We build equipment for overhead-line crews and sell it through dealers. Crews lose days carrying the first thin rope over rivers and trees, so we want a radio-controlled hexacopter that draws a pilot rope over a span and drops it.

1. It pulls a rope load of up to 5 kg (49 N) and flies at least 12 minutes with it on one battery.
2. It uses the packs that crews own: six-cell lithium, 22.2 V, 16 Ah, 1.9 kg, 205 × 77 × 65 mm, XT90 plug.
3. The rope ends in a loop 5 mm thick. It must drop on command under full pull, and stay held if the release loses power.
4. Ready to fly without rope, it weighs no more than 7 kg.
5. With propellers on, it stows on a van shelf 1.7 m long, 450 mm deep and 250 mm high. One person stows it in three minutes without tools.
6. On the ground, everything slung under it clears 150 mm stubble. One side of the landing gear takes 100 N upward when it touches first.
7. Each spread arm takes 30 N at its motor, upward or sideways.
8. No single fuse or low-voltage supply may stop all the motors by failing.
9. It works outdoors in strong sun and light rain.
10. The pilot gets a live forward picture, and can read its status from behind.
11. A dealer changes a blade or a complete motor with hex keys, without soldering.
12. We need 300 a year, at no more than US$1,500 each for parts and labour.
13. We are a machining and assembly shop. We can pay for six moulds at most, and we can't cut or drill carbon fibre.

**Design reasoning**

**What the rope asks of the rotors**

I take 6 kg for the ready aircraft and 5 kg for the rope: 11 × 9.81 / 6 = 18 N a rotor in hover. The arms have to take the 30 N asked, which covers the peak thrust of 28 N.

Neighbouring rotors on six equal arms lie one arm radius apart. A radius of 500 mm takes 18-inch (457 mm) propellers with 43 mm between discs, and measures 1,000 + 457 = 1,457 mm over the tips.

**Getting it onto the shelf**

| Question | Chosen | Set aside, and why |
|---|---|---|
| Arms | The four diagonal arms swing 60° level, beside two fixed side arms | Folding down: the rotor is 420 mm from its hinge, against 250 mm of shelf height |
| Legs | They fold outward by 64°, to almost level | Fixed legs: 403 mm high |
| Battery | On a tray under the shell | On top: a 205 mm pack would cover the satellite receiver |
| Release | A pin across the rope's loop | A hook on the servo's arm: the rope would bear on the servo's gears all flight, and could turn them when power fails |
| Flat plates | Phenolic laminate | Carbon can't be cut here; aluminium has nearly twice the density |

With its legs folded the aircraft would rest on the release fork. Four feet under the tray therefore reach 4.5 mm below the fork, in line with the cage posts, which take the weight. The feet stand 116 × 102 mm apart and the centre of mass lies about 135 mm above them, so the aircraft would tip at 51 / 135 = 0.38 g, and a van can brake harder. Two straps, one over the three arms on each side, have to tie it to the shelf; they aren't in the model yet.

**Arm hinges that lock by hand**

Each folding arm ends in an aluminium sleeve that swings on two shoulder screws. A fluted M30 × 1.5 nut on the sleeve pushes its 32.9 mm nose into a milled jaw. The jaw's side opening is 30.4 mm wide, so the sleeve passes and the nose doesn't. Six turns draw the nose back 9 mm, out of a 7.5 mm seat.

A 30 N side knock at 420 mm puts 30 × 420 / 43.75 = 288 N on the jaw's lips. At their 2.5 mm section this gives about 330 MPa, so the jaw is 7075, which yields at about 500; 6061 yields at about 275 and would leave no margin.

The arm tube is 25 × 23 mm carbon. At the outer clamp of a side arm, 30 N × 376.5 mm / 435 mm³ = 26 MPa, where such tube bears 300 or more. A dowel at each tube's root and key screws at its pod keep the motor upright.

**Motors and propellers**

The motors are direct-drive outrunners of 340 rpm a volt. Loaded hover needs about 0.37 N m at 4,750 rpm, against 0.45 rated. At 6,000 rpm it is 0.59 against a peak of 0.75. Two 684 bearings carry each 4 mm shaft.

Blades swing on brass spacers, so a blade that hits a branch can give way. The screw is tight on the spacer, and only a wave washer presses the blade's eye.

**Legs**

The hinges are 302 mm up, which leaves the release at 186 mm and the tray's feet, the lowest slung pieces, at 182 mm. A skid stands 134 mm outboard of its hinge, so 100 N gives 13.4 N m. The lock pin at 28.1 mm radius then carries 478 N, shared by two cheeks. A 3 mm push on its button frees the leg.

**Dropping the rope**

The loop hangs in a 7 mm gap on a 4 mm pin. Rope load crosses the pin, so the servo feels friction alone. It is worst once the pin has left the outer prong: the two inner bushes then bear 83 and 34 N, and friction is 49 × 0.45 + 117 × 0.15 = 40 N. At the 12 mm crank this is 0.48 N m against 0.7 rated. The pin travels 12 mm and ends 1 mm inside the gap's wall. Without power it stays where it is.

The flight controller also opens the release by itself when a rotor dies or full thrust no longer holds height. Full thrust is 6 × 28 = 168 N against 108 N of loaded weight, and only for ten seconds. Multirotors usually have about twice their weight, so with the rope on, a gust or a dead rotor could bring this one down. Without the rope, 6 × 9.81 = 59 N is left to lift. A dead rotor's opposite has to idle too, which leaves 4 × 28 = 112 N of thrust.

**Making 300 a year with five moulds**

| Pieces | Material | Process, and what it asks |
|---|---|---|
| Canopy, belly shell | ASA, for the sun | Moulded: 1.6 mm walls, 1.5° draft; the seam on the arm axes halves the arm openings, so no slides |
| Blades, two hands | PA6-GF30 | Moulded: trailing edge kept at 0.5 mm so that it fills |
| Skid sleeves | Foam | Moulded round a mandrel |
| Centre plates, tray, shelf | Phenolic laminate | Routed flat |
| Arm, leg and skid tubes | Carbon fibre | Bought cut, and drilled where needed |
| Lock jaws, leg cheeks | 7075-T6 | Milled |
| Pods, saddles, hubs, skid tees, release fork | 6061-T6 | Milled |
| Motor bases and caps, root sleeves, lock nuts, cage posts, tray feet | 6061-T6 | Turned, some then milled |
| Motor shafts | Stainless 420 | Turned, hardened, ground |
| Lock pins and collars, release pin | Stainless 303 | Turned |
| Blade spacers | Brass C360 | Turned |
| Pod covers, camera bracket | 5052-H32 | Laser-cut; the bracket is bent |
| Lamp lens | PC | Milled, which saves a mould |
| Plug holder | PA12 | Printed |

The cost aim keeps moulds to the shells, blades and foam, and has the same pod, hub and leg cheek serve every position. Stators, magnet rings, speed controllers, servo, flight controller, radios and camera are bought.

**Power that no one fuse can stop**

Two 8 AWG leads run from the XT90 socket to a power board in the shell. Each arm has its own 40 A fuse, plug and pair of 16 AWG wires, which run inside the tube and, on the folding arms, through the hinge's axis. There is no main fuse. The flight controller has two 5 V feeds with separate fuses, regulators, diodes and plugs.

Hover draws 1,290 W / 22.2 V = 58 A. The XT90 bears 90 A, and 120 A for ten seconds, so the flight controller holds the total to that.

**Assembly and service**

1. Build motors, pods, arms and legs on the bench.
2. Fit jaws, saddles, pillars and leg blocks to the lower plate, lay in the arms, and close with the upper plate.
3. Fit the cage posts, power board and belly shell, then the legs.
4. Hang the tray with release and camera; its screws hold the four feet too. Connect its leads through the upper plate's hatch.
5. Fit shelf, flight controller and canopy; propellers and battery come last.

For a motor change, three screws free the pod cover with its speed controller. The motor unplugs, and four M3 screws release it. A blade comes off after its hub plate's two screws.

**Check against the brief**

1. *Load and time:* 16 Ah × 0.8 / 58 A = 13 minutes. That is one minute over, on estimated mass and power, so it isn't shown yet; to be tested in flight.
2. *Battery:* met; 13 mm remains between pack and belly.
3. *Release:* force and holding met by calculation; dropping under 49 N to be tested.
4. *Mass:* the budget is 5.3 kg, and my estimate by pieces is nearer 6. Either meets 7; to be weighed.
5. *Stowing:* met in size at 1,457 × 396 × 221 mm. Three minutes, with the straps, is to be tested.
6. *Ground:* clearance met at 182 mm. The 100 N landing is to be tested, because it bends the laminate that the leg blocks hang from; the stress at their screws has to be worked out first.
7. *Arms:* the jaw's lips and the tube hold by calculation. The screwed joints to the laminate plates are to be tested.
8. *Single failures:* met in layout for a fuse or supply that goes dead. A regulator that fails short could put pack voltage on the flight controller and stop all the motors, so both its feeds need an overvoltage cut-off, which has still to be designed.
9. *Weather:* to be tested. Boards are varnished and the belly drains, but shells and motors aren't sealed, and the sun heats the black shells over the electronics.
10. *Picture and status:* the aircraft has a forward camera and a tail lamp, but the pilot's screen and video receiver have still to be chosen. Whether the lamp can be read in strong sun is to be tested.
11. *Dealer repairs:* met, but a rotor's two blades are paired by weight, so they are replaced together.
12. *Volume and cost:* the processes suit 300 a year. US$1,500 isn't shown: parts and labour have to be priced before release. Few moulds, routed laminate and shared pieces serve the aim.
13. *Shop limits:* met, with five moulds and no carbon cut here.

Besides the missing overvoltage cut-off, two weak spots are left. Both stay open; the second is a need missed, and has to be mended before release:
- With the rope on, full thrust is only 168 / 108 = 1.6 times the weight. The rope may therefore fall unasked, so the ground under it must be kept clear. I have to ask the buyer whether crews can do that; if not, the rope load has to come down to about 2.5 kg, which gives twice the weight, because the shelf's length and the XT90's 120 A leave little room for more thrust. Whether the aircraft stays steady enough to land after a rotor dies is to be tested.
- Without a main fuse, nothing on the aircraft clears a short ahead of the arm fuses, and the pack could catch fire. The red lead needs two fuses side by side at the XT90 socket, each able to carry 90 A, and 120 A for ten seconds, alone; their rating has to be worked out against the pack's short-circuit current. The model below doesn't have them yet.

design.py (build123d, millimetres) builds the pieces and their assembly, and ends with product, the parts list, where each made piece names the folder of its shop programs. Its other words: bodies: what moves as one, the first standing still; joins: how the copies of a body hold; joints: a tree, each at 0 in the pose drawn; stops: copies that meet at the end of a range; loops: pins that close a linkage; springs: their two ends; cables: drawn only; order: each copy with the way it comes from, and how far; show: about six seconds of the product at work; carries: the load of its use; yearly: how many are made in a year; spec: the ratings, loads, sizes and flows of such a product; drives: what moves each axis; tools: tool points with their payload; balances: it walks, flies, swims or balances. Part 1 of 4:

FILE: design.py
"""Power line stringing hexacopter. The nose points to +y, the skids stand on z = 0."""
import functools
import math

from build123d import *


# ---------------------------------------------------------------- layout
ARM_Z = 347                                   # height of the arm axes and of the seam between the shells
ROTOR_R = 500
HEADING = {n: 120 - 60 * n for n in range(1, 7)}          # arms 1 to 6, clockwise from the nose; degrees from +x
PROP_ANGLE = {1: 21, 2: 27, 3: 24, 4: -24, 5: 24, 6: 34}
FOLDING = {1: -1, 3: 1, 4: -1, 6: 1}          # the arms that swing toward a side arm, and which way
FIXED = (2, 5)
RED_PODS = (1, 6)
CLOCKWISE = (2, 4, 6)                         # red hubs
FOLD = 60
FIT = 0.06                                    # comes off the shaft of a sliding fit
CLAMP_FIT, BOND = 0.1, 0.2                    # a bore is this much wider than the stock tube that it clamps, or that is bonded in it
LEAD_IN = 0.5
END_GAP = 0.5                                 # a pinned tube ends this far short of its socket's floor: the pin alone sets its depth
CLEAR = {2: 2.4, 2.5: 2.9, 3: 3.4}            # clearance holes
CLOSE = {2: 2.2, 3: 3.2}                      # close ones
PITCH = {2: 0.4, 2.5: 0.45, 3: 0.5, 4: 0.7}

# ---------------------------------------------------------------- shells
SHELL_R, FACE_HALF, SHELL_HALF, WALL, DRAFT = 130, 23, 21, 1.6, 1.5
NOSE_ROOT = (122.5, 27)                       # where the short nose of a side arm leaves the wall
BEAD_OUT, BEAD_H = 0.6, 1.2
DECK_TOP, DECK_R = 27.5, 1300                 # crown of the deck, above the seam
DOME_TOP, DOME_R, DOME_Y, DOME_FOOT, DOME_LEAN = 46, 480, -10, 19, 28
DOME_FRONT, DOME_REAR, DOME_SIDE, DOME_BLEND = 104, -120, 80, 4
DOME_FRONT_CORNER, DOME_REAR_CORNER = (71, 80), (71, -108)
SCOOP_X, SCOOP_W, SCOOP_L, SCOOP_FLOOR = 100, 17, 42, 21
BELLY_W, BELLY_L, BELLY_Y, BELLY_DEEP, BELLY_LEAN = 106, 222, -8, 16, 12
STEP_W, STEP_Y, STEP_TOP = 76, -112, -24      # the recess in the belly's tail
SLOT_H, SLOT_END, SLOT_X, NUT_HOLE, TUBE_HOLE = 34, 67, 95, 35, 26      # the slot passes the lock nut's nose
WINDOW_W, WINDOW_H, LAMP_SCREW_X, LAMP_SCREW_Z = 21, 14, 19.5, -4
SMA_X, SMA_Z, SMA_D, SMA_HOLE = 27, -29.5, 6.35, 6.5
WHISKER_Y, WHISKER_Z, WHISKER_HOLE = (6, 14), -26, 2.5
BOSS_D, FLOOR_PAD_D, INSERT_D, INSERT_L = 7.2, 8.2, 4, 4
DRAIN_D = 9                                   # under each arm's pivot: rain runs out, and the lower pivot screw passes

# ---------------------------------------------------------------- centre frame
PLATE_T, PLATE_GAP = 2, 31
PLATE_IN, PLATE_OUT = PLATE_GAP / 2, PLATE_GAP / 2 + PLATE_T
PLATE_SIDE, PLATE_END = [(125, 23.5), (119, 25), (86, 57)], (28, 110)
END_WINDOW_Y, END_WINDOW, CENTRE_WINDOW_D = 90, (32, 20), 56
HATCH_D, PLUG_WINDOW_R, PLUG_WINDOW, LEAD_WAY_Y, LEAD_WAY_L = 107, 48, (34, 19), -53, 34
PIVOT_R = 80
PIVOT_Y = PIVOT_R * math.sin(math.radians(FOLD))
PILLAR_D, PILLAR_SPIGOT, PILLAR_BORE = 7, 5, 3.2
SHELL_PILLAR = (60, 26)
M3_WASHER_T, PRESS_NUT_HOLE, PRESS_NUT_H = 0.5, 4.2, 1.5
LEAD_HOLE, LEAD_HOLE_L, LEAD_HOLE_W = (72, 14), 22, 10
LEAD_HOLES = [LEAD_HOLE, (-LEAD_HOLE[0], -LEAD_HOLE[1])]
BELLY_WAY_Y, BELLY_WAY_D = -62, 12
SADDLE_X, SADDLE_T, SADDLE_HALF, SADDLE_SCREW = (95, 120), 7, 23.5, 20.5
CLAMP_SCREW_Y, CLAMP_SCREW_Z, CLAMP_HEAD_ROOM = 15.3, 5, 5
SADDLE_GAP = 0.1                              # to each side: the halves meet before they can crush the tube

# ---------------------------------------------------------------- arms
TUBE_D, TUBE_WALL, ROOT_SEAT = 25, 1, 10
TUBE_FROM = PIVOT_R + ROOT_SEAT + END_GAP
ARM_DOWEL, DOWEL_PLAY = (2.5, 6), 0.05        # under each tube's root, in its sleeve or inner saddle: with the pod's key screws it sets the motor upright
ROOT_TAIL, ROOT_D, ROOT_FLAT, ROOT_FLAT_END, ROOT_WAY = -7, 28, 12, 8.5, 14
ROOT_DOWEL, ROOT_CHAMFER = SADDLE_X[0] - PIVOT_R, 1.5
THREAD_D, THREAD_PITCH, THREAD_FROM, ROOT_END = 30, 1.5, 40, 67                  # M30 x 1.5
NUT_FROM, NUT_END, NUT_NOSE_D, NUT_BAND, NUT_D = THREAD_FROM, 72, 33, 58, 35.5
FLUTES, FLUTE_R, FLUTE_DEEP = 24, 2.2, 0.6
NUT_RELIEF, NUT_RELIEF_D, NUT_LIP, NUT_LIP_D = 65, 30.4, 68, 25.6
O_RING, O_RING_AT, O_GROOVE_D, O_GROOVE_W = 1.5, 70, 27.5, 2                     # 25 x 1.5, squeezed 17%
NUT_TURNS = 6                                 # its nose is then out of the jaw, and the arm folds
JAW_FROM, JAW_STEP, JAW_END, JAW_HALF, JAW_OPEN, JAW_BACK = 28, 37.5, 47.5, 19, -10, 21.5
JAW_WEB, JAW_CORNER, JAW_POCKET, JAW_POCKET_DEEP = 15.5, 5.2, (1, 29, -13, 13), 4
JAW_SCREWS, JAW_TAP = [(-3, 18.5), (32.5, 18.5)], 9
PIVOT_D, BUSH_D, BUSH_FLANGE, BUSH_FLANGE_T, SHOULDER_L = 5, 7, 11, 0.8, 6
BUSH_FACE = ROOT_FLAT + 0.05
EAR_R, EAR_Z = 6.5, BUSH_FACE + BUSH_FLANGE_T
FOLD_STOP = (75, PIVOT_Y - ROOT_D / 2 - PILLAR_D / 2)                            # a pillar that stops the folded arm
BUMPER_AT = (FOLD_STOP[0], PIVOT_Y + 5.5)     # the sleeve snaps past a rubber bumper in each plate, and these keep it on the pillar
BUMPER_D, BUMPER_H, BUMPER_HOLE = 8, 2.5, 4

# ---------------------------------------------------------------- pods, about the rotor's axis at arm height
POD_R, POD_TOP, POD_BOTTOM, POD_WALL, POD_DECK = 31, 10, -12, 1.4, 2
POD_END, POD_NECK, POD_SEAT, POD_HOOD, POD_ROOM = -70, -57, -44, -42, -40
NECK_HALF, COLLAR_D, POD_BLEND, POD_WAY, POD_CENTRE_HOLE = 16, 28, 35, 15, 10
LUG_HALF, LUG_BOTTOM, PINCH_X, PINCH_Z, KEEL_HALF = 5, -20.5, (-66.5, -60.5), -17, 7.5
SLIT, SLIT_DEEP, SLIT_END = 2, 9.5, -46
VENTS, VENT_PITCH, VENT_W, VENT_H, VENT_Z, VENT_DEEP = 8, 4.5, 2, 11, -1, 7.5
PHASE_WINDOW, KEY_SCREW_X, KEY_HOLE_D = (-35, 9, 14), -52, 2.6
COVER_T, COVER_GAP, COVER_SCREW_R, COVER_SCREW_ANGLES, COVER_TAP = 1, 0.4, 26.5, (0, 135, -135), 7
TUBE_L = ROTOR_R + POD_SEAT - END_GAP - TUBE_FROM

# ---------------------------------------------------------------- motors, above the pod's deck
MOTOR_D, MOTOR_H, MOTOR_PCD = 58.5, 26.5, 25                     # foot: four M3 on a 25 mm circle
FOOT_D, DISH_D, DISH_H = 40, 56, 6
DISH_WINDOWS, DISH_WINDOW_W, DISH_WINDOW_HALF = 4, 10, 20        # on the foot's rim; degrees to each side
STEM_D, STEM_SEAT, STEM_TOP = 16, 10, 20
STATOR_D, STATOR_H, SLOTS, MAGNETS = 50.4, 8, 24, 28
RING_FROM, RING_TO, RING_BORE, MAGNET_BORE = 7, 22, 55.5, 51
CAP_TOP_D, CAP_T, CAP_BOSS_D, CAP_BOSS_Z, CAP_ROOM_D, CAP_SKIRT_D = 53, 1.6, 18, 21, 49, 53
SPIGOT_END, SPIGOT_D = 18.8, RING_BORE - 0.03                    # the cap's spigot ends just above the magnets
NOTCHES, NOTCH_W, NOTCH_R = 12, 6, 22.5
SHAFT_D, SHAFT_PRESS, SHAFT_HEAD_D, SHAFT_HEAD_H, SHAFT_END, SHAFT_STEP = 4, 0.03, 6, 2.5, -2.4, 20.2
BEARING_D, BEARING_W, INNER_RING_D = 9, 4, 5.6                   # 684
BEARING_SEAT, JOURNAL_D = 8.994, 3.99                            # the outer rings are pressed in (K7); the bell slides in and out by hand (f5)
BEARING_GAP, DISTANCE_D, DISTANCE_BORE = STEM_TOP - 2 * BEARING_W, 7.7, 4.1
DISTANCE_PLAY = 0.1                                              # the spacer is this much short, so both outer rings seat without loading the balls
DISTANCE_L = BEARING_GAP - DISTANCE_PLAY
SHIM_T, CLIP_T, CLIP_GROOVE = 0.5, 0.6, 3.2                      # DIN 6799; the shim is picked to leave under 0.1 of end float

# ---------------------------------------------------------------- propellers
BLADE_PIVOT, HUB_END_D, HUB_MID_D, HUB_BOSS_D, HUB_SCREW = 23, 11, 20, 18, 6     # hub: two M3, 12 mm apart
HUB_BOSS_H, HUB_T, HUB_PLATE_T, HUB_WINDOW = 3, 3, 2, (14, 7, 4.5)
HUB_PAD_D, HUB_PAD, HUB_PLATE_PAD = 9, 2.5, 1.5       # at each blade's pivot: under the hub, and on its plate
HUB_CROWN, HUB_CROWN_SLOT = 1.5, 6.6          # the boss stands this high above the arms, and is slotted for the screws' heads
HUB_PLATE_BOSS_D, HUB_PLATE_BOSS_H = 17, 1.5
HUB_KEY_HOLE = 2.6                            # a key reaches the hub's screws through its plate
BLADE_EYE_D, BLADE_EYE_T, WASHER_T, SPACER_D = 13, 5.2, 0.5, 5
# Each blade's screw is tightened solid on its spacer (0.9 N m, 1.5 kN). The spacer stands in a seat at each end, which takes the blade's pull, 490 N at 6,000 rpm, off the screw.
# Only the wave washer presses the eye, however tight the screw is: 21 N (12 to 30 over the stack's scatter), or 0.035 N m of friction, four times what the blade's weight asks.
SPACER_SEAT, SPACER_CHAMFER = 1, 0.2
WAVE_D, WAVE_BORE, WAVE_T = 11, 5.3, 0.25     # a thin spring washer with one bow, 53 N a mm
WAVE_FREE, WAVE_ROOM = 1.2, 0.8
HUB_TOP = HUB_BOSS_H + HUB_T
EYE_STACK = BLADE_EYE_T + 2 * WASHER_T
HUB_GAP = EYE_STACK + WAVE_ROOM
SPACER_L = HUB_GAP + 2 * SPACER_SEAT
BLADE_Z, NOSE_BULGE = 3.35, 0.3               # its mean plane, above the hub; how far the nose stands out, as a share of its thickness
BLADE_SWING = (-107, 135)                     # back until it meets the motor's cap, forward until it meets the hub plate
BLADE_ROWS = [                                # radius; y of leading and trailing edge; their z; thickness; that at the round nose and at the trailing edge; camber
    (31, 4.7, -6, 0, 0, 4.5, 4.5, 4.5, 0),
    (36, 5.3, -7.8, 0.4, -1, 4.4, 3.4, 3.4, 0.1),
    (42, 7.5, -13, 1.3, -3.8, 4.2, 1.9, 1.7, 0.5),
    (50, 10.7, -20, 2.2, -7.6, 3.9, 1.1, 0.7, 1),
    (60, 11.2, -25, 2.6, -10.6, 3.6, 0.9, 0.5, 1.4),
    (72, 10.7, -25, 2.7, -10.6, 3.3, 0.9, 0.5, 1.5),
    (87, 9.7, -20.5, 2.8, -7.2, 3, 0.8, 0.5, 1.3),
    (105, 8.8, -17, 3, -4.2, 2.7, 0.8, 0.5, 1.1),
    (130, 7.8, -13.5, 3.4, -1.4, 2.3, 0.7, 0.5, 0.9),
    (160, 6.8, -11, 4, 0.9, 2, 0.7, 0.5, 0.7),
    (195, 5.8, -8.5, 4.8, 3, 1.7, 0.6, 0.5, 0.5),
    (228.5, 5.3, -6.5, 5.6, 4.4, 1.3, 0.6, 0.5, 0.3)]            # the trailing edge keeps a 0.5 land so that the mould fills

# ---------------------------------------------------------------- legs
SKID_X, SKID_D, SKID_L, PLUG_T = 238, 16, 390, 3
FOAM_D, FOAM_BORE, FOAM_L, FOAM_Y, GROOVES, GROOVE_W, GROOVE_D = 28, 15, 122, 66, 4, 5, 23.5
LEG_D, LEG_L, LEG_LEAN, LEG_FOLD = 22, 313, 25, 64
SLEEVE_D, SLEEVE_TOP, SLEEVE_BOTTOM, SLEEVE_LUG = 26, 6, -28, -16
TEE_TOP, TEE_SEAT, TEE_RING, TEE_WAIST, TEE_RIB, TEE_PINCH = 38, 10.5, 10, 16, 19.5, (-16, 33.5)
TEE_NOTCH_X, TEE_NOTCH_Y, TEE_NOTCH_Z, TEE_NOTCH_W = 11.8, 4, (4, 15), 2      # two notches leave three ribs at the barrel's foot
LEG_FROM = TEE_SEAT + END_GAP
TEE_DOWEL_D, TEE_DOWEL_Z = 3, 20              # through tee and leg: the skid can't slew
LEG_SPAN = LEG_L - SLEEVE_TOP + LEG_FROM      # from the hinge to the skid
HIP_X = SKID_X - LEG_SPAN * math.sin(math.radians(LEG_LEAN))
HIP_Z = FOAM_D / 2 + LEG_SPAN * math.cos(math.radians(LEG_LEAN))
CHEEK_IN, CHEEK_T, CHEEK_TOP, CHEEK_RIM, CHEEK_SCREW_X, CHEEK_SCREW_Z = 15, 3, 23, 7, 12, 18.5
CHEEK_OUT = CHEEK_IN + CHEEK_T
CHEEK_SCREW_D, CHEEK_SCREW_L = 4, 35          # two shoulder screws in the block's reamed holes keep both cheeks in line
CHEEK_SCREW_PLAY, CHEEK_LEAD_IN = 0.04, 0.3   # e9 in H7, masked from the anodising: 0.02 to 0.06 of play
CHEEK_SLOT = (4.6, 4.05)                      # the inner screw locates a cheek, and the outer only clocks it, in a slot
CHEEK_HALF, CHEEK_WAIST, CHEEK_WINDOW_AT, CHEEK_WINDOW = 16.5, [(-17.5, -5), (17.5, 3)], (-1.5, 10), (11, 7)
SLEEVE_HALF = CHEEK_IN - 0.2
BLOCK_HALF, BLOCK_BOTTOM, BLOCK_WINDOW = 16, 15, (17, 9)
BLOCK_TOP = ARM_Z - PLATE_OUT - HIP_Z
BLOCK_SCREWS = [(x, y) for x in (-1, 7) for y in (-9, 9)]
LOCK_AT = (-17.5, -22)                        # the lock pin on the sleeve
LOCK_R = math.hypot(*LOCK_AT)
LOCK_ANGLE = math.degrees(math.atan2(LOCK_AT[1], LOCK_AT[0])) + LEG_LEAN
LOCK_D, LOCK_NECK, LOCK_PUSH, LOCK_LAND, COLLAR_L = 7, 4, 3, 6.2, 8
LOCK_PLAY, LOCK_SLOT, SEAT_DEEP, BUTTON_D, BUTTON_L = 0.08, 4.4, 2, 10, 5
SPRING_D, SPRING_WIRE, SPRING_L, SPRING_FREE, SPRING_BORE = 5.8, 0.6, 20, 28, 6.2
LOCK_PILOT = 2.6                              # the neck enters the collar this far, so that no load crosses its thread
LOCK_RELIEF = (2.3, 1.2)                      # diameter and width behind the pin's thread
LAND_FROM, COLLAR_FROM, BUTTON_FROM = -CHEEK_IN - SEAT_DEEP, CHEEK_OUT - SEAT_DEEP + 0.1, -CHEEK_OUT - LOCK_PUSH - 0.5
LAND_END = LAND_FROM + LOCK_LAND

# ---------------------------------------------------------------- battery cage and release
POST_D, POST_X, POST_Y = 6, 58, 51
TRAY_TOP, TRAY_T, TRAY_W, TRAY_L = 230, 3, 128, 126
TRAY_BOTTOM = TRAY_TOP - TRAY_T
TRAY_WINDOW_X, TRAY_WINDOW_Y, TRAY_WINDOW = 17, (-38, 20), (32, 19)
TRAY_SPARE_HOLES, TRAY_KEY_HOLE = [(x, -56) for x in (-25, -11, 11, 25)], 5
POST_L = ARM_Z - PLATE_OUT - M3_WASHER_T - TRAY_TOP
TRAY_FOOT_D, TRAY_FOOT_BORE, TRAY_FOOT_WEB, TRAY_FOOT_END = 9, 6.4, 3, 182       # the stowed aircraft stands on these, clear of the release fork
MAT_X, MAT_W, MAT_L, MAT_T, MAT_Y = (-33, 0, 33), 10, 100, 2, -8
BATTERY, BATTERY_Y = (77, 205, 65), -6
STRAP_Y, STRAP_W, STRAP_T = (-38, 30), 20, 1.2
XT90_AT, XT90_W, XT90_H, XT90_L = (-68.5, -62, 252), 10, 21, 22      # the middle of the socket's mouth
HOLDER_SCREW = (-POST_X, -42)
CAMERA_AT, CAMERA_W, BRACKET_T, BRACKET_L, BRACKET_SCREW = (33, 53, 208), 19, 1.5, 18, 4
SERVO_AT = (-41, -10, 206)                    # where the spline leaves the case
SERVO_L, SERVO_W, SERVO_H, SERVO_OFFSET, SERVO_EARS, SERVO_HOLES = 40, 20, 38, 10, 8.5, (48, 10)    # standard servo
SERVO_X = SERVO_AT[0] + SERVO_OFFSET
HORN_FACE = SERVO_AT[1] + 5.5
CRANK, CRANK_SWING, LINK_L, LINK_T, LINK_EYE, LINK_PLAY = 12, 60, 18, 1.5, 3, 0.1
PIN_Y, PIN_Z = HORN_FACE + LINK_PLAY + LINK_T / 2, 194.5      # in the link's plane and level with the crank, so that it is pulled along its axis
PIN_D, PIN_HEAD_D, PIN_HEAD, PIN_FLAT_END = 4, 8, (-3.5, 6), 4
FORK_FROM, GAP_FROM, GAP_TO, FORK_TO, FORK_T, GAP_TOP = -10, 2, 9, 13, 8, 209
FORK_BOTTOM, FORK_WEB_BOTTOM, FORK_EYE_D, FORK_EYE_AT = 186.5, 191, 6, ((GAP_FROM + GAP_TO) / 2, 215)
PIN_BUSH_D, PIN_BUSH_L, PIN_BUSH_PRESS = 5.5, 4, 0.04
PIN_BUSH_X = (GAP_FROM - PIN_BUSH_L, FORK_FROM, GAP_TO)
FORK_REAR, FORK_WEB, FORK_TAIL, FORK_BAR, FORK_TAP = SERVO_AT[1] - SERVO_EARS, 4, -59, 7, 7.5
FORK_SCREWS = [(-48, FORK_REAR + FORK_T / 2), (-20, FORK_REAR + FORK_T / 2), (GAP_TO, PIN_Y)]
CRANK_X = SERVO_AT[0] + CRANK * math.sin(math.radians(CRANK_SWING / 2))
CRANK_Z = SERVO_AT[2] - CRANK * math.cos(math.radians(CRANK_SWING / 2))
LINK_SLOPE = math.degrees(math.asin((CRANK_Z - PIN_Z) / LINK_L))
EYE_X = CRANK_X + LINK_L * math.cos(math.radians(LINK_SLOPE))

# ---------------------------------------------------------------- electronics
BOARD_D, BOARD_T, BOARD_LIFT, BOARD_HOLE = 104, 1.6, 3, (38, 22)
BOARD_TOP = -PLATE_IN + BOARD_LIFT + BOARD_T
SOCKET_R, XT30_PITCH, XT30_PIN, XT30_H, XT30_PLUG_H = 42, 5, 2.7, 9, 7
TERMINALS, TERMINAL_W, TERMINAL_H, TERMINAL_TAP = [(-24, -9.5), (-24, -22.5)], 10, 7, 6     # minus and plus
TERMINAL_PIN, TERMINAL_PRESS, TERMINAL_PITCH, PIN_STUB = 1.45, 0.09, 2.54, 1
LUG_D, LUG_T, LUG_BARREL_D, LUG_BARREL, MAIN_LEAD_D = 9, 1.2, 7, (-16, -7), 6.3
BOARD_PLUGS = {"controller": (0, -41), "standby": (-10.5, 32), "servo": (-29, 15), "camera": (28, 13), "video": (10, -28)}
CONTROLLER, PAD_AT, PAD_W, PAD_T = (39, 50, 15), (10, 14), 12, 3
SOCKET_ROW, SOCKET_Z = (-14, -7.5, 0, 7.5, 14), 7                # the controller's keyed sockets
SHELF, SHELF_ARM_W, SHELF_TONGUE_W, SHELF_SCREW_R, SHELF_NOSE = (46, 56), 9, 18, 59, 95
SHELF_TOP = PLATE_OUT + PLATE_T
PUCK_Y, PUCK_D, PUCK_H = 68, 44, 10
RECEIVER, RECEIVER_AT = (22, 40, 11), (-21, 4)
ESC, ESC_BOARD_T, ESC_MOUTH = (44, 25, 9), 4.5, 11
MR30_W, MR30_H, MR30_L, MR30_PITCH = 12, 5.2, 8, 3.5
LENS_PROUD, LENS_T, LAMP_BOARD = 1.2, 3.5, (46, 14)


def swung(x, y, angle):
    a = math.radians(angle)
    return x * math.cos(a) - y * math.sin(a), x * math.sin(a) + y * math.cos(a)


def four(x, y):
    return [(x, y), (-x, y), (-x, -y), (x, -y)]


def mirrored(quarter):
    """A whole outline from its first quarter, which runs from +x to +y."""
    half = quarter + [(-x, y) for x, y in reversed(quarter)]
    return half + [(-x, -y) for x, y in half]


def half_section(*points):
    """The (radius, z) outline of a turned piece."""
    with BuildSketch(Plane.XZ) as section:
        with BuildLine():
            Polyline(*points, close=True)
        make_face()
    return section.sketch


def discs(plane, d, *spots):
    with BuildSketch(plane) as sketch:
        with Locations(*(spots or [(0, 0)])):
            Circle(d / 2)
    return sketch.sketch


def oblong(plane, x0, x1, y0, y1, r=0):
    with BuildSketch(plane) as sketch:
        with Locations(((x0 + x1) / 2, (y0 + y1) / 2)):
            if r:
                RectangleRounded(abs(x1 - x0), abs(y1 - y0), r)
            else:
                Rectangle(abs(x1 - x0), abs(y1 - y0))
    return sketch.sketch


def level(z):
    return Plane.XY.offset(z)


def across(y):
    """The plane at y that faces the tail: its sketch axes are x and z."""
    return Plane.XZ.offset(-y)


def along(x):
    """The plane at x that faces +x: its sketch axes are y and z."""
    return Plane.YZ.offset(x)


def rim(part, axis, at, d):
    """The round edges of diameter d that lie at this place along the axis."""
    return part.edges().filter_by(GeomType.CIRCLE).filter_by_position(axis, at - 0.01, at + 0.01).filter_by(lambda e: abs(2 * e.radius - d) < 0.01)


# ================================================================ shells, about the middle of the seam
def shell_plan(inset):
    with BuildSketch() as plan:
        Polygon(*mirrored([(SHELL_R, FACE_HALF), NOSE_ROOT, swung(SHELL_R, -FACE_HALF, FOLD), swung(SHELL_R, FACE_HALF, FOLD)]), align=None)
        fillet(plan.vertices(), 4)
        if inset:
            offset(amount=-inset)
    return plan.sketch


def crown(top, radius, y=0):
    """All that lies under a shallow sphere."""
    reach = 150
    with BuildPart() as cap:
        with BuildSketch(Plane.XZ.offset(-y)):
            with BuildLine():
                arc = CenterArc((0, top - radius), radius, 90, -math.degrees(math.asin(reach / radius)))
                Polyline(arc @ 1, (reach, -1), (0, -1), (0, top))
            make_face()
        revolve(axis=Axis((0, y, 0), (0, 0, 1)))
    return cap.part


def dome(inset):
    (fx, fy), (rx, ry) = DOME_FRONT_CORNER, DOME_REAR_CORNER
    with BuildPart() as hump:
        with BuildSketch(level(DOME_FOOT)) as plan:
            with BuildLine():
                ThreePointArc((fx, fy), (0, DOME_FRONT), (-fx, fy))
                ThreePointArc((-fx, fy), (-DOME_SIDE, (fy + ry) / 2), (-rx, ry))
                ThreePointArc((-rx, ry), (0, DOME_REAR), (rx, ry))
                ThreePointArc((rx, ry), (DOME_SIDE, (fy + ry) / 2), (fx, fy))
            make_face()
            fillet(plan.vertices(), 22)
            if inset:
                offset(amount=-inset / math.cos(math.radians(DOME_LEAN)))
        extrude(amount=DOME_TOP - DOME_FOOT + 1, taper=DOME_LEAN)
        add(crown(DOME_TOP - inset, DOME_R, DOME_Y), mode=Mode.INTERSECT)
        fillet(hump.faces().sort_by(Axis.Z)[-1].outer_wire().edges(), 7 - inset)
    return hump.part


@functools.cache
def canopy_body(inset):
    """The canopy's outside, or with its wall as the inset, the room in it."""
    with BuildPart() as body:
        extrude(shell_plan(inset), DECK_TOP + 1, taper=DRAFT)
        add(crown(DECK_TOP - inset, DECK_R), mode=Mode.INTERSECT)
        fillet(body.faces().sort_by(Axis.Z)[-1].outer_wire().edges(), 0.6 if inset else 1.5)
        if not inset:
            extrude(shell_plan(-BEAD_OUT), BEAD_H, taper=10)
        add(dome(inset))
        fillet(body.edges(Select.NEW), DOME_BLEND + inset)
        for x in (-SCOOP_X, SCOOP_X):
            w, l = SCOOP_W / 2 + inset, SCOOP_L / 2 + inset
            floor = oblong(level(SCOOP_FLOOR - inset), x - w, x + w, -l, l, 1.5 + inset)
            mouth = oblong(level(SCOOP_FLOOR - inset + 8), x - w - 2, x + w + 2, -l - 2, l + 2, 3.5 + inset)
            loft([floor, mouth], mode=Mode.SUBTRACT)
    return body.part


TAIL_WALL = Plane((0, -swung(SHELL_R, FACE_HALF, FOLD)[1], 0), (1, 0, 0), (0, -1, -math.tan(math.radians(DRAFT))))
STEP_WALL = Plane((0, STEP_Y, SMA_Z), (1, 0, 0), (0, -1, -math.tan(math.radians(DRAFT))))
BELLY_WALL = BELLY_W / 2 + (WHISKER_Z + SHELL_HALF) * math.tan(math.radians(BELLY_LEAN))


@functools.cache
def belly_body(inset):
    """The belly shell's outside, or the room in it."""
    down = Plane((0, 0, 0), (1, 0, 0), (0, 0, -1))
    with BuildPart() as body:
        extrude(down * shell_plan(inset), SHELL_HALF - inset, taper=DRAFT)
        fillet(body.edges().group_by(Axis.Z)[0], 0.6 if inset else 1.5)
        if not inset:
            extrude(down * shell_plan(-BEAD_OUT), BEAD_H, taper=10)
        w, l = BELLY_W / 2 - inset, BELLY_L / 2 - inset
        extrude(oblong(down.offset(SHELL_HALF - inset), -w, w, -BELLY_Y - l, -BELLY_Y + l, 14 - inset), BELLY_DEEP, taper=BELLY_LEAN)
        fillet(body.edges().group_by(Axis.Z)[0], 6 - inset)
        with BuildSketch(STEP_WALL.offset(-inset)):
            top, w = STEP_TOP - SMA_Z + inset, STEP_W / 2 + inset
            Polygon((-w - 2, -12), (w + 2, -12), (w, top), (-w, top), align=None)
        extrude(amount=9, dir=(0, -1, 0), mode=Mode.SUBTRACT)
    return body.part


@functools.cache
def seam_openings():
    """The arm holes, the slots that the arms fold through, and the lamp's window: half of each lies in either shell."""
    with BuildPart() as tools:
        for x in (SHELL_R, -SHELL_R):
            extrude(discs(along(x), TUBE_HOLE), 4, both=True)
        with BuildSketch(across(TAIL_WALL.origin.Y)) as window:
            w, h = WINDOW_W / 2 + 0.2, WINDOW_H / 2 + 0.2
            Polygon((w + 0.3, 0), (w, h), (-w, h), (-w - 0.3, 0), (-w, -h), (w, -h), align=None)
            fillet(window.vertices().filter_by(lambda v: abs(v.Y) > 1), 2)
        extrude(amount=4, both=True)
        for sx, sy in four(1, 1):
            heading = math.degrees(math.atan2(sy * math.sin(math.radians(FOLD)), sx * math.cos(math.radians(FOLD))))
            face = Plane((*swung(SHELL_R, 0, heading), 0), z_dir=(*swung(1, 0, heading), 0))
            extrude(discs(face, NUT_HOLE), 4, both=True)
            with BuildSketch(along(sx * SLOT_X)):
                with Locations((sy * SLOT_END, 0)):
                    Circle(SLOT_H / 2)
            extrude(amount=20, both=True)
            with BuildSketch():
                mouth = [swung(SHELL_R + 4, 0, FOLD), swung(SHELL_R - 6, 0, FOLD), (SLOT_X - 10, SLOT_END), (SLOT_X + 20, SLOT_END), (SLOT_X, 105)]
                Polygon(*[(sx * x, sy * y) for x, y in mouth][::sx * sy], align=None)
            extrude(amount=SLOT_H / 2, both=True)
    return tools.part


@functools.cache
def canopy_bosses():
    with BuildPart() as bosses:
        for x, y in four(*SHELL_PILLAR):
            with Locations((x, y, PLATE_OUT)):
                Cone(BOSS_D / 2, BOSS_D / 2 + 0.35, 26, align=(Align.CENTER, Align.CENTER, Align.MIN))
        add(crown(DOME_TOP - WALL / 2, DOME_R, DOME_Y), mode=Mode.INTERSECT)
        for x, y in four(*SHELL_PILLAR):
            with Locations((x, y, PLATE_OUT)):
                Cylinder(INSERT_D / 2, INSERT_L + 1, align=(Align.CENTER, Align.CENTER, Align.MIN), mode=Mode.SUBTRACT)
            with Locations((x, y, PLATE_OUT + INSERT_L + 1)):
                Cone(INSERT_D / 2, INSERT_D / 2 - 0.35, 22, align=(Align.CENTER, Align.CENTER, Align.MIN), mode=Mode.SUBTRACT)
    return bosses.part


def make_canopy():
    with BuildPart() as canopy:
        add(canopy_body(0))
        add(canopy_body(WALL), mode=Mode.SUBTRACT)
        add(seam_openings(), mode=Mode.SUBTRACT)
        add(canopy_bosses())
    return canopy.part


def lead_holes(plane):
    with BuildSketch(plane) as holes:
        with Locations(*LEAD_HOLES):
            SlotOverall(LEAD_HOLE_L, LEAD_HOLE_W, rotation=90)
    return holes.sketch


def make_belly(drilled=True):
    floor = level(-SHELL_HALF)
    with BuildPart() as belly:
        add(belly_body(0))
        add(belly_body(WALL), mode=Mode.SUBTRACT)
        add(seam_openings(), mode=Mode.SUBTRACT)
        for spot in four(*SHELL_PILLAR):       # pads under the lower plate
            extrude(discs(floor.offset(WALL), FLOOR_PAD_D, spot), SHELL_HALF - WALL - PLATE_OUT, taper=2)
        extrude(discs(floor, CLEAR[3], *four(*SHELL_PILLAR)), 4, mode=Mode.SUBTRACT)
        extrude(discs(floor, POST_D + 0.8, *four(POST_X, POST_Y)), WALL, mode=Mode.SUBTRACT)
        extrude(lead_holes(floor), WALL, mode=Mode.SUBTRACT)
        extrude(discs(floor.offset(-BELLY_DEEP), DRAIN_D, *PIVOTS), WALL + 2, mode=Mode.SUBTRACT)
        for x in (-HIP_X, HIP_X):
            w, l = BLOCK_HALF + 0.4, CHEEK_IN + 0.4
            extrude(oblong(floor, x - w, x + w, -l, l, 1), WALL, mode=Mode.SUBTRACT)
        if drilled:
            extrude(discs(TAIL_WALL, CLEAR[2], (-LAMP_SCREW_X, LAMP_SCREW_Z), (LAMP_SCREW_X, LAMP_SCREW_Z)), 3, both=True, mode=Mode.SUBTRACT)
            extrude(discs(STEP_WALL, SMA_HOLE, (SMA_X, 0)), 2, both=True, mode=Mode.SUBTRACT)
            extrude(discs(along(-BELLY_WALL), WHISKER_HOLE, *[(y, WHISKER_Z) for y in WHISKER_Y]), 2.6, both=True, mode=Mode.SUBTRACT)
    return belly.part


# ================================================================ centre frame
JAW_HOLES = [spot for x, y in JAW_SCREWS for spot in four(*swung(PIVOT_R + x, y, FOLD))]
SADDLE_SCREWS, CLAMP_SCREWS = [[(0, -y), (0, y)] for y in (SADDLE_SCREW, CLAMP_SCREW_Y)]
SADDLE_HOLES = [spot for x in SADDLE_X for spot in four(x, SADDLE_SCREW)]
BLOCK_HOLES = [(side * (HIP_X + x), side * y) for side in (1, -1) for x, y in BLOCK_SCREWS]
PIVOTS = four(*swung(PIVOT_R, 0, FOLD))
PILLARS = four(*FOLD_STOP) + four(POST_X, POST_Y) + four(*SHELL_PILLAR)
SHELF_ARMS = (-30, -150)
SHELF_HOLES = [*[swung(SHELF_SCREW_R, 0, angle) for angle in SHELF_ARMS], (0, SHELF_NOSE)]


def plate_plan():
    """What both centre plates share."""
    edge = PIVOT_R + JAW_STEP
    with BuildSketch() as plan:
        Polygon(*mirrored([*PLATE_SIDE, swung(edge, -JAW_BACK, FOLD), swung(edge, JAW_BACK + 1, FOLD), PLATE_END]), align=None)
        fillet(plan.vertices(), 3)
        for d, spots in ((CLEAR[3], JAW_HOLES + SADDLE_HOLES), (BUSH_D, PIVOTS), (PILLAR_SPIGOT, PILLARS), (BUMPER_HOLE, four(*BUMPER_AT))):
            with Locations(*spots):
                Circle(d / 2, mode=Mode.SUBTRACT)
    return plan.sketch


def make_lower_plate():
    with BuildPart() as plate:
        with BuildSketch():
            add(plate_plan())
            add(lead_holes(Plane.XY), mode=Mode.SUBTRACT)
            Circle(CENTRE_WINDOW_D / 2, mode=Mode.SUBTRACT)
            with Locations((0, BELLY_WAY_Y)):
                Circle(BELLY_WAY_D / 2, mode=Mode.SUBTRACT)
            with Locations((0, -END_WINDOW_Y), (0, END_WINDOW_Y)):
                SlotOverall(*END_WINDOW, mode=Mode.SUBTRACT)
            with Locations(*BLOCK_HOLES):
                Circle(CLEAR[3] / 2, mode=Mode.SUBTRACT)
            with Locations(*four(*BOARD_HOLE)):
                Circle(PRESS_NUT_HOLE / 2, mode=Mode.SUBTRACT)
        extrude(amount=PLATE_T)
    return plate.part


def make_upper_plate():
    with BuildPart() as plate:
        with BuildSketch() as plan:
            add(plate_plan())
            Circle(HATCH_D / 2, mode=Mode.SUBTRACT)            # the power board lifts out through it
            with PolarLocations(PLUG_WINDOW_R, len(HEADING)):  # a finger reaches each arm's plug
                SlotOverall(*PLUG_WINDOW, mode=Mode.SUBTRACT)
            with Locations((0, LEAD_WAY_Y)):
                SlotOverall(LEAD_WAY_L, BELLY_WAY_D, rotation=90, mode=Mode.SUBTRACT)
            fillet(plan.vertices().filter_by(lambda v: abs(math.hypot(v.X, v.Y) - HATCH_D / 2) < 0.01), 2)
            with Locations((0, -END_WINDOW_Y)):
                SlotOverall(*END_WINDOW, mode=Mode.SUBTRACT)
            with Locations(*SHELF_HOLES):
                Circle(PRESS_NUT_HOLE / 2, mode=Mode.SUBTRACT)
        extrude(amount=PLATE_T)
    return plate.part


def make_pillar():
    r, s, end = PILLAR_D / 2, (PILLAR_SPIGOT - 0.1) / 2, PLATE_OUT - 0.2
    side = [(PILLAR_BORE / 2, end), (s - 0.3, end), (s, end - 0.3), (s, PLATE_IN), (r, PLATE_IN)]
    with BuildPart() as pillar:
        revolve(half_section(*side, *[(x, -z) for x, z in reversed(side)]), Axis.Z)
    return pillar.part


def half_clamp():
    """Half of a clamp for a side arm, below the tube's axis, tapped M3 for its plate."""
    with BuildPart() as half:
        with BuildSketch(Plane.YZ) as outline:
            with Locations((0, -(PLATE_IN + SADDLE_GAP) / 2)):
                RectangleRounded(2 * SADDLE_HALF, PLATE_IN - SADDLE_GAP, 1)
            Circle(TUBE_D / 2, mode=Mode.SUBTRACT)
            fillet(outline.vertices().filter_by(lambda v: abs(v.X) < TUBE_D / 2 + 0.1 and v.Y > -1), 0.8)
        extrude(amount=SADDLE_T / 2, both=True)
        extrude(discs(Plane.XY, 3, *SADDLE_SCREWS), -PLATE_IN, mode=Mode.SUBTRACT)
    return half.part


def make_saddle():
    with BuildPart() as saddle:
        add(half_clamp())
        extrude(discs(Plane.XY, 2.5, *CLAMP_SCREWS), -PLATE_IN, mode=Mode.SUBTRACT)
        extrude(discs(Plane.XY, ARM_DOWEL[0]), -PLATE_IN, mode=Mode.SUBTRACT)
    return saddle.part


def make_saddle_cap():
    """Its own two screws hold the arm before the upper plate goes on."""
    with BuildPart() as cap:
        add(half_clamp())
        extrude(discs(Plane.XY, CLEAR[2.5], *CLAMP_SCREWS), -PLATE_IN, mode=Mode.SUBTRACT)
        extrude(discs(level(-CLAMP_SCREW_Z), CLAMP_HEAD_ROOM, *CLAMP_SCREWS), CLAMP_SCREW_Z - PLATE_IN, mode=Mode.SUBTRACT)
    return cap.part


# ================================================================ arm hinges, about the pivot with x along the arm
JAW_MOUTHS = ((JAW_FROM - JAW_CORNER, ROOT_D + 0.1), (JAW_STEP + 1, THREAD_D + 0.4))      # where each begins, and its width


def make_jaw():
    with BuildPart() as jaw:
        with BuildSketch(level(-PLATE_IN)) as plan:
            Polygon((EAR_R, 0), (EAR_R, EAR_R), (JAW_FROM, EAR_R), (JAW_FROM, JAW_OPEN), (JAW_STEP, JAW_OPEN), (JAW_STEP, JAW_BACK), (-EAR_R, JAW_BACK), (-EAR_R, 0), align=None)
            fillet(plan.vertices().filter_by_position(Axis.Y, EAR_R - 0.1, EAR_R + 0.1), 4.2)
            Circle(EAR_R)
            Circle(BUSH_D / 2, mode=Mode.SUBTRACT)
        extrude(amount=PLATE_GAP)
        extrude(oblong(along(JAW_STEP), JAW_OPEN, JAW_BACK, -JAW_HALF, JAW_HALF), JAW_END - JAW_STEP)
        chamfer(jaw.edges().filter_by(Axis.X).filter_by(lambda e: abs(e.center().Z) > PLATE_OUT and e.center().Y > 0), 3)
        extrude(oblong(across(JAW_WEB), -2 * EAR_R, JAW_FROM, -EAR_Z, EAR_Z, JAW_CORNER), JAW_WEB - JAW_OPEN, mode=Mode.SUBTRACT)
        extrude(oblong(across(JAW_BACK), *JAW_POCKET, 4.2), JAW_POCKET_DEEP, mode=Mode.SUBTRACT)
        for start, width in JAW_MOUTHS:
            with BuildSketch(along(start)):
                with Locations((JAW_OPEN, 0)):
                    SlotCenterToCenter(-2 * JAW_OPEN, width)
            extrude(amount=JAW_END - start, mode=Mode.SUBTRACT)
        extrude(discs(along(NUT_FROM), NUT_NOSE_D), JAW_END - NUT_FROM, mode=Mode.SUBTRACT)
        for z in (PLATE_IN, -PLATE_IN):
            extrude(discs(level(z), 3, *JAW_SCREWS), math.copysign(JAW_TAP, -z), mode=Mode.SUBTRACT)
    return jaw.part


def make_root_sleeve():
    """Turned about z, which runs out along the arm; the flats face x, and +x is down."""
    r, t, b, c = ROOT_D / 2, THREAD_D / 2, (TUBE_D + BOND) / 2, LEAD_IN
    with BuildPart() as sleeve:
        revolve(half_section((ROOT_WAY / 2 + 1, ROOT_TAIL), (r - ROOT_CHAMFER, ROOT_TAIL), (r, ROOT_TAIL + ROOT_CHAMFER), (r, THREAD_FROM), (t, THREAD_FROM + 1),
                             (t, ROOT_END - 1), (t - 1, ROOT_END), (b + c, ROOT_END), (b, ROOT_END - c), (b, ROOT_SEAT),
                             (ROOT_WAY / 2, ROOT_SEAT), (ROOT_WAY / 2, ROOT_TAIL + 1)), Axis.Z)
        for side in (1, -1):
            extrude(oblong(along(side * ROOT_FLAT), -r, r, ROOT_TAIL, ROOT_FLAT_END), side * (r - ROOT_FLAT), mode=Mode.SUBTRACT)
        extrude(discs(Plane.YZ, 4), r, both=True, mode=Mode.SUBTRACT)
        extrude(discs(Plane.YZ, ARM_DOWEL[0], (0, ROOT_DOWEL)), r, mode=Mode.SUBTRACT)
    return sleeve.part


def make_lock_nut():
    """Its band is fluted. An O-ring in its lip drags on the tube, so that it can't shake loose."""
    t, nose, r = THREAD_D / 2, (NUT_NOSE_D - 0.1) / 2, NUT_D / 2
    relief, lip, groove, near, far = NUT_RELIEF_D / 2, NUT_LIP_D / 2, O_GROOVE_D / 2, O_RING_AT - O_GROOVE_W / 2, O_RING_AT + O_GROOVE_W / 2
    with BuildPart() as nut:
        revolve(half_section((t, NUT_FROM), (nose - LEAD_IN, NUT_FROM), (nose, NUT_FROM + LEAD_IN), (nose, JAW_END + 4), (r - 0.8, NUT_BAND - 1),
                             (r, NUT_BAND), (r, NUT_END - 1), (r - 1, NUT_END), (lip, NUT_END), (lip, far), (groove, far), (groove, near), (lip, near),
                             (lip, NUT_LIP), (relief, NUT_LIP), (relief, NUT_RELIEF), (t, NUT_RELIEF)), Axis.Z)
        with BuildSketch(level(NUT_END)):
            with PolarLocations(r + FLUTE_R - FLUTE_DEEP, FLUTES):
                Circle(FLUTE_R)
        extrude(amount=NUT_BAND - 1 - NUT_END, mode=Mode.SUBTRACT)
    return nut.part


def make_pivot_bush():
    """z = 0 is the ear's inner face; the flange lies below it. It stands out of the ear, and locates the jaw in its plate."""
    flange, r, b = BUSH_FLANGE / 2, (BUSH_D - FIT) / 2, PIVOT_D / 2
    top = ROOT_FLAT + SHOULDER_L - EAR_Z - 0.15
    with BuildPart() as bush:
        revolve(half_section((b, -BUSH_FLANGE_T), (flange - 0.4, -BUSH_FLANGE_T), (flange, 0.4 - BUSH_FLANGE_T), (flange, 0), (r, 0),
                             (r, top - 0.4), (r - 0.4, top), (b, top)), Axis.Z)
    return bush.part


def make_fold_bumper():
    """Its dome stands on z = 0, and its barb catches behind the plate."""
    r, stem = BUMPER_D / 2, BUMPER_HOLE / 2
    with BuildPart() as bumper:
        with BuildSketch(Plane.XZ):
            with BuildLine():
                TangentArc((0, BUMPER_H), (r, 0), tangent=(1, 0))
                Polyline((r, 0), (stem, 0), (stem, -PLATE_T), (stem + 0.4, -PLATE_T), (stem - 0.6, -PLATE_T - 1.5), (0, -PLATE_T - 1.5), (0, BUMPER_H))
            make_face()
        revolve(axis=Axis.Z)
    return bumper.part


def tube(d, length, *holes):
    """A carbon tube along z, its ends bevelled; each hole is a diameter and a height, and runs through along y."""
    with BuildPart() as stock:
        add(ring(d - 2 * TUBE_WALL, d, length))
        chamfer([*rim(stock, Axis.Z, 0, d), *rim(stock, Axis.Z, length, d)], 0.3)
        for hole, z in holes:
            extrude(discs(Plane.XZ, hole, (0, z)), d, both=True, mode=Mode.SUBTRACT)
    return stock.part


def make_arm_tube():
    """The dowel's hole is drilled in one jig with the key holes, square to them."""
    with BuildPart() as arm:
        add(tube(TUBE_D, TUBE_L, (KEY_HOLE_D, ROTOR_R + KEY_SCREW_X - TUBE_FROM)))
        extrude(discs(Plane.YZ, ARM_DOWEL[0] + DOWEL_PLAY, (0, SADDLE_X[0] - TUBE_FROM)), TUBE_D, mode=Mode.SUBTRACT)
    return arm.part


# ================================================================ pods
COVER_HOLES = [swung(COVER_SCREW_R, 0, a) for a in COVER_SCREW_ANGLES]
MOTOR_HOLES = [swung(MOTOR_PCD / 2, 0, 45 + 90 * k) for k in range(4)]

VENT_SPOTS = [((k - (VENTS - 1) / 2) * VENT_PITCH, VENT_Z) for k in range(VENTS)]
HOOD_BLEND = 3.2


def pod_plan(inset=0, end=POD_NECK, corner=0):
    with BuildSketch() as plan:
        Circle(POD_R - inset)
        with Locations((POD_NECK / 2, 0)):
            Rectangle(-POD_NECK, 2 * (NECK_HALF - inset))
        fillet(plan.vertices().filter_by_position(Axis.X, POD_NECK + 1, -1), POD_BLEND + inset)
        with Locations((end, 0)):
            Rectangle(2 * POD_R - end, 3 * POD_R, align=(Align.MIN, Align.CENTER), mode=Mode.INTERSECT)
        if corner:
            fillet(plan.vertices().group_by(Axis.X)[0], corner)
    return plan.sketch


def make_pod():
    with BuildPart() as pod:
        extrude(level(POD_BOTTOM) * pod_plan(), POD_TOP - POD_BOTTOM)
        with BuildSketch(along(POD_END)) as collar:
            Circle(COLLAR_D / 2)
            with Locations((0, LUG_BOTTOM / 2)):
                RectangleRounded(2 * LUG_HALF, -LUG_BOTTOM, 1)
            fillet(collar.vertices().filter_by_position(Axis.Y, LUG_BOTTOM + 2, -2), 2.5)
        extrude(amount=POD_NECK - POD_END)
        with BuildSketch(along(POD_NECK)) as hood:
            Circle(COLLAR_D / 2)
            with Locations((0, POD_TOP / 2)):
                Rectangle(COLLAR_D + 2, POD_TOP)
            fillet(hood.vertices().filter_by(lambda v: v.Y > POD_TOP - 0.1 and abs(v.X) < COLLAR_D / 2), HOOD_BLEND)
            with Locations((0, POD_TOP - 1)):
                Rectangle(COLLAR_D, COLLAR_D, align=(Align.CENTER, Align.MIN), mode=Mode.INTERSECT)
        extrude(amount=POD_HOOD - POD_NECK)
        extrude(oblong(level(POD_BOTTOM), POD_NECK, POD_HOOD, -KEEL_HALF, KEEL_HALF), -COLLAR_D / 2 - POD_BOTTOM)
        # the speed controller's room, with three posts for the cover
        room = pod_plan(POD_WALL, POD_ROOM, 4.5)
        extrude(level(POD_BOTTOM) * room, COVER_T, mode=Mode.SUBTRACT)
        with BuildSketch(level(POD_BOTTOM)) as posts:
            add(room)
            with Locations(*COVER_HOLES):
                Circle(3.2, mode=Mode.SUBTRACT)
            offset(amount=-4.2)
            offset(amount=4.2)
        extrude(amount=POD_TOP - POD_DECK - POD_BOTTOM, mode=Mode.SUBTRACT)
        extrude(discs(level(POD_BOTTOM + COVER_T), 2.5, *COVER_HOLES), COVER_TAP, mode=Mode.SUBTRACT)
        with BuildSketch(level(POD_TOP)):
            Circle(POD_CENTRE_HOLE / 2)
            with Locations(*MOTOR_HOLES):
                Circle(CLEAR[3] / 2)
            with Locations((PHASE_WINDOW[0], 0)):
                RectangleRounded(*PHASE_WINDOW[1:], 3)
        extrude(amount=-POD_DECK, mode=Mode.SUBTRACT)
        extrude(discs(along(POD_END), TUBE_D + CLAMP_FIT), POD_SEAT - POD_END, mode=Mode.SUBTRACT)
        chamfer(rim(pod, Axis.X, POD_END, TUBE_D + CLAMP_FIT), LEAD_IN)
        extrude(discs(along(POD_SEAT), POD_WAY), POD_ROOM - POD_SEAT + 1, mode=Mode.SUBTRACT)
        with BuildSketch(level(LUG_BOTTOM)):
            with Locations((POD_END, 0)):
                SlotOverall(2 * (SLIT_END - POD_END), SLIT)
        extrude(amount=SLIT_DEEP, mode=Mode.SUBTRACT)
        pinch = [(x, PINCH_Z) for x in PINCH_X]
        extrude(discs(Plane.XZ, CLEAR[2.5], *pinch), 8, mode=Mode.SUBTRACT)
        extrude(discs(Plane.XZ, 2.5, *pinch), -8, mode=Mode.SUBTRACT)
        extrude(discs(Plane.XZ, 2.5, (KEY_SCREW_X, 0)), POD_R, both=True, mode=Mode.SUBTRACT)
        for y in (POD_R, -POD_R):
            with BuildSketch(across(y)):
                with Locations(*VENT_SPOTS):
                    SlotOverall(VENT_H, VENT_W, rotation=90)
            extrude(amount=math.copysign(VENT_DEEP, y), mode=Mode.SUBTRACT)
    return pod.part


def make_pod_cover():
    with BuildPart() as cover:
        with BuildSketch():
            add(pod_plan(POD_WALL + COVER_GAP, POD_ROOM + COVER_GAP, 4.5))
            with Locations(*COVER_HOLES):
                Circle(CLEAR[2.5] / 2, mode=Mode.SUBTRACT)
        extrude(amount=COVER_T)
    return cover.part


# ================================================================ motors
def make_motor_base():
    stem, seat, c = (STEM_D - FIT) / 2, BEARING_SEAT / 2, 0.3
    with BuildPart() as base:
        revolve(half_section((seat + c, 0), (FOOT_D / 2, 0), (FOOT_D / 2, 2.5), (DISH_D / 2, DISH_H - 1), (DISH_D / 2, DISH_H),
                             (stem + 1.5, DISH_H), (stem + 1.5, STEM_SEAT), (stem, STEM_SEAT), (stem, STEM_TOP - LEAD_IN),
                             (stem - LEAD_IN, STEM_TOP), (seat + c, STEM_TOP), (seat, STEM_TOP - c), (seat, STEM_TOP - BEARING_W), (seat - 0.5, STEM_TOP - BEARING_W),
                             (seat - 0.5, BEARING_W), (seat, BEARING_W), (seat, c)), Axis.Z)
        with BuildSketch():                    # cooling windows; the phase wires come up through one
            for angle in range(0, 360, 360 // DISH_WINDOWS):
                SlotArc(Edge.make_circle(FOOT_D / 2, start_angle=angle - DISH_WINDOW_HALF, end_angle=angle + DISH_WINDOW_HALF), DISH_WINDOW_W)
        extrude(amount=DISH_H, mode=Mode.SUBTRACT)
        extrude(discs(Plane.XY, 3, *MOTOR_HOLES), DISH_H, mode=Mode.SUBTRACT)
    return base.part


def make_bearing_spacer():
    """It stands between the inner rings, and touches only them. Its body keeps it central until the shaft comes."""
    end = [(DISTANCE_BORE / 2, 0), (INNER_RING_D / 2, 0), (INNER_RING_D / 2, 0.5), (DISTANCE_D / 2, 1.5)]
    with BuildPart() as spacer:
        revolve(half_section(*end, *[(r, DISTANCE_L - z) for r, z in reversed(end)]), Axis.Z)
    return spacer.part


def make_stator():
    with BuildPart() as stator:
        with BuildSketch(level(STEM_SEAT)):
            Circle(STATOR_D / 2)
            with PolarLocations(STATOR_D / 2 - 5, SLOTS):
                Rectangle(11, 1.2, mode=Mode.SUBTRACT)
            Circle(STEM_D / 2, mode=Mode.SUBTRACT)
        extrude(amount=STATOR_H)
        with BuildSketch(level(STEM_SEAT - 2)):            # the coils
            with PolarLocations(19.5, SLOTS, 180 / SLOTS):
                Trapezoid(4.6, 8, 86, rotation=90)
        extrude(amount=STATOR_H + 4)
    return stator.part


def make_magnet_ring():
    with BuildPart() as ring:
        with BuildSketch(level(RING_FROM)):
            Circle(MOTOR_D / 2)
            Circle(RING_BORE / 2, mode=Mode.SUBTRACT)
        extrude(amount=RING_TO - RING_FROM)
        with BuildSketch(level(STEM_SEAT - 0.5)):
            with PolarLocations(MAGNET_BORE / 2 + 1.25, MAGNETS):
                Rectangle(2.5, 4.8)
        extrude(amount=STATOR_H + 1)
    return ring.part


def cap_notches():
    with BuildSketch(level(MOTOR_H)) as notches:
        with PolarLocations(NOTCH_R + 6, NOTCHES, 180 / NOTCHES):
            RectangleRounded(12, NOTCH_W, 2.2)
    return notches.sketch


def make_motor_cap():
    spigot, under, bore = SPIGOT_D / 2, MOTOR_H - CAP_T, SHAFT_D / 2
    with BuildPart() as cap:
        revolve(half_section((bore, STEM_TOP), (INNER_RING_D / 2, STEM_TOP), (INNER_RING_D / 2, CAP_BOSS_Z), (CAP_BOSS_D / 2, CAP_BOSS_Z), (CAP_BOSS_D / 2, under),
                             (CAP_ROOM_D / 2, under), (CAP_ROOM_D / 2, RING_TO), (CAP_SKIRT_D / 2, RING_TO), (CAP_SKIRT_D / 2, SPIGOT_END), (spigot - 0.4, SPIGOT_END),
                             (spigot, SPIGOT_END + 0.4), (spigot, RING_TO), (MOTOR_D / 2, RING_TO), (MOTOR_D / 2, RING_TO + 1), (CAP_TOP_D / 2, MOTOR_H),
                             (bore + 0.3, MOTOR_H), (bore, MOTOR_H - 0.3)), Axis.Z)
        extrude(cap_notches(), RING_TO + 1 - MOTOR_H, mode=Mode.SUBTRACT)
        extrude(discs(level(MOTOR_H), 3, (-HUB_SCREW, 0), (HUB_SCREW, 0)), CAP_BOSS_Z - MOTOR_H, mode=Mode.SUBTRACT)
    return cap.part


def make_motor_shaft():
    r, press, head, groove = JOURNAL_D / 2, (SHAFT_D + SHAFT_PRESS) / 2, (SHAFT_HEAD_D - FIT) / 2, CLIP_GROOVE / 2
    top, low = MOTOR_H + SHAFT_HEAD_H, -SHIM_T - CLIP_T - 0.05
    with BuildPart() as shaft:
        revolve(half_section((0, SHAFT_END), (r - 0.3, SHAFT_END), (r, SHAFT_END + 0.3), (r, low), (groove, low), (groove, -SHIM_T), (r, -SHIM_T),
                             (r, SHAFT_STEP), (press, SHAFT_STEP), (press, MOTOR_H), (head, MOTOR_H), (head, top - LEAD_IN), (head - LEAD_IN, top), (0, top)), Axis.Z)
    return shaft.part


# ================================================================ propellers
def hub_plan():
    with BuildSketch() as plan:
        SlotCenterToCenter(2 * BLADE_PIVOT, HUB_END_D)
        Circle(HUB_MID_D / 2)
        fillet(plan.vertices().filter_by_position(Axis.X, -HUB_MID_D / 2, HUB_MID_D / 2).filter_by(lambda v: abs(v.Y) > 1), 14)
        with Locations((-HUB_WINDOW[0], 0), (HUB_WINDOW[0], 0)):
            SlotOverall(*HUB_WINDOW[1:], mode=Mode.SUBTRACT)
    return plan.sketch


BLADE_HOLES = [(BLADE_PIVOT, 0), (-BLADE_PIVOT, 0)]


def make_hub():
    with BuildPart() as hub:
        extrude(discs(Plane.XY, HUB_BOSS_D), HUB_TOP + HUB_CROWN)
        extrude(oblong(level(HUB_TOP), -HUB_MID_D / 2, HUB_MID_D / 2, -HUB_CROWN_SLOT / 2, HUB_CROWN_SLOT / 2), HUB_CROWN, mode=Mode.SUBTRACT)
        extrude(level(HUB_BOSS_H) * hub_plan(), HUB_T)
        extrude(discs(level(HUB_BOSS_H), HUB_PAD_D, *BLADE_HOLES), -HUB_PAD)
        extrude(discs(Plane.XY, SHAFT_HEAD_D), HUB_TOP, mode=Mode.SUBTRACT)
        extrude(discs(Plane.XY, CLOSE[3], (-HUB_SCREW, 0), (HUB_SCREW, 0)), HUB_TOP, mode=Mode.SUBTRACT)
        extrude(discs(Plane.XY, 3, *BLADE_HOLES), HUB_TOP, mode=Mode.SUBTRACT)
        extrude(discs(level(HUB_TOP), SPACER_D, *BLADE_HOLES), -SPACER_SEAT, mode=Mode.SUBTRACT)
        chamfer(rim(hub, Axis.Z, 0, SHAFT_HEAD_D), 0.3)
    return hub.part


def make_hub_plate():
    with BuildPart() as plate:
        extrude(hub_plan(), HUB_PLATE_T)
        extrude(discs(Plane.XY, HUB_PLATE_BOSS_D), -HUB_PLATE_BOSS_H)
        extrude(discs(level(HUB_PLATE_T), HUB_PAD_D, *BLADE_HOLES), HUB_PLATE_PAD)
        extrude(discs(level(HUB_PLATE_T), HUB_KEY_HOLE, (-HUB_SCREW, 0), (HUB_SCREW, 0)), -HUB_PLATE_T - HUB_PLATE_BOSS_H, mode=Mode.SUBTRACT)
        extrude(discs(Plane.XY, CLOSE[3], *BLADE_HOLES), HUB_PLATE_T + HUB_PLATE_PAD, mode=Mode.SUBTRACT)
        extrude(discs(Plane.XY, SPACER_D, *BLADE_HOLES), SPACER_SEAT, mode=Mode.SUBTRACT)
    return plate.part


def make_blade_spacer():
    r, b, c, top = (SPACER_D - FIT) / 2, CLOSE[3] / 2, SPACER_CHAMFER, SPACER_L
    with BuildPart() as spacer:
        revolve(half_section((b, 0), (r - c, 0), (r, c), (r, top - c), (r - c, top), (b, top)), Axis.Z)
    return spacer.part


CHORD_STEPS = (0, 0.05, 0.15, 0.32, 0.55, 0.8, 1)


def mean_line(row, u):
    """The point of a section's mean line at this share of the chord."""
    radius, y0, y1, z0, z1, *_, camber = row
    return radius - BLADE_PIVOT, y0 + (y1 - y0) * u, z0 + (z1 - z0) * u + 4 * camber * u * (1 - u)


def blade_line(row, side):
    """Points of a section from the leading edge back, on its upper face (1) or its lower face (-1)."""
    thick, nose, tail = row[5:8]
    swell = thick - (2 * nose + tail) / 3
    return [(x, y, z + side * (nose + (tail - nose) * u + swell * 2.6 * math.sqrt(u) * (1 - u)) / 2) for u in CHORD_STEPS for x, y, z in [mean_line(row, u)]]
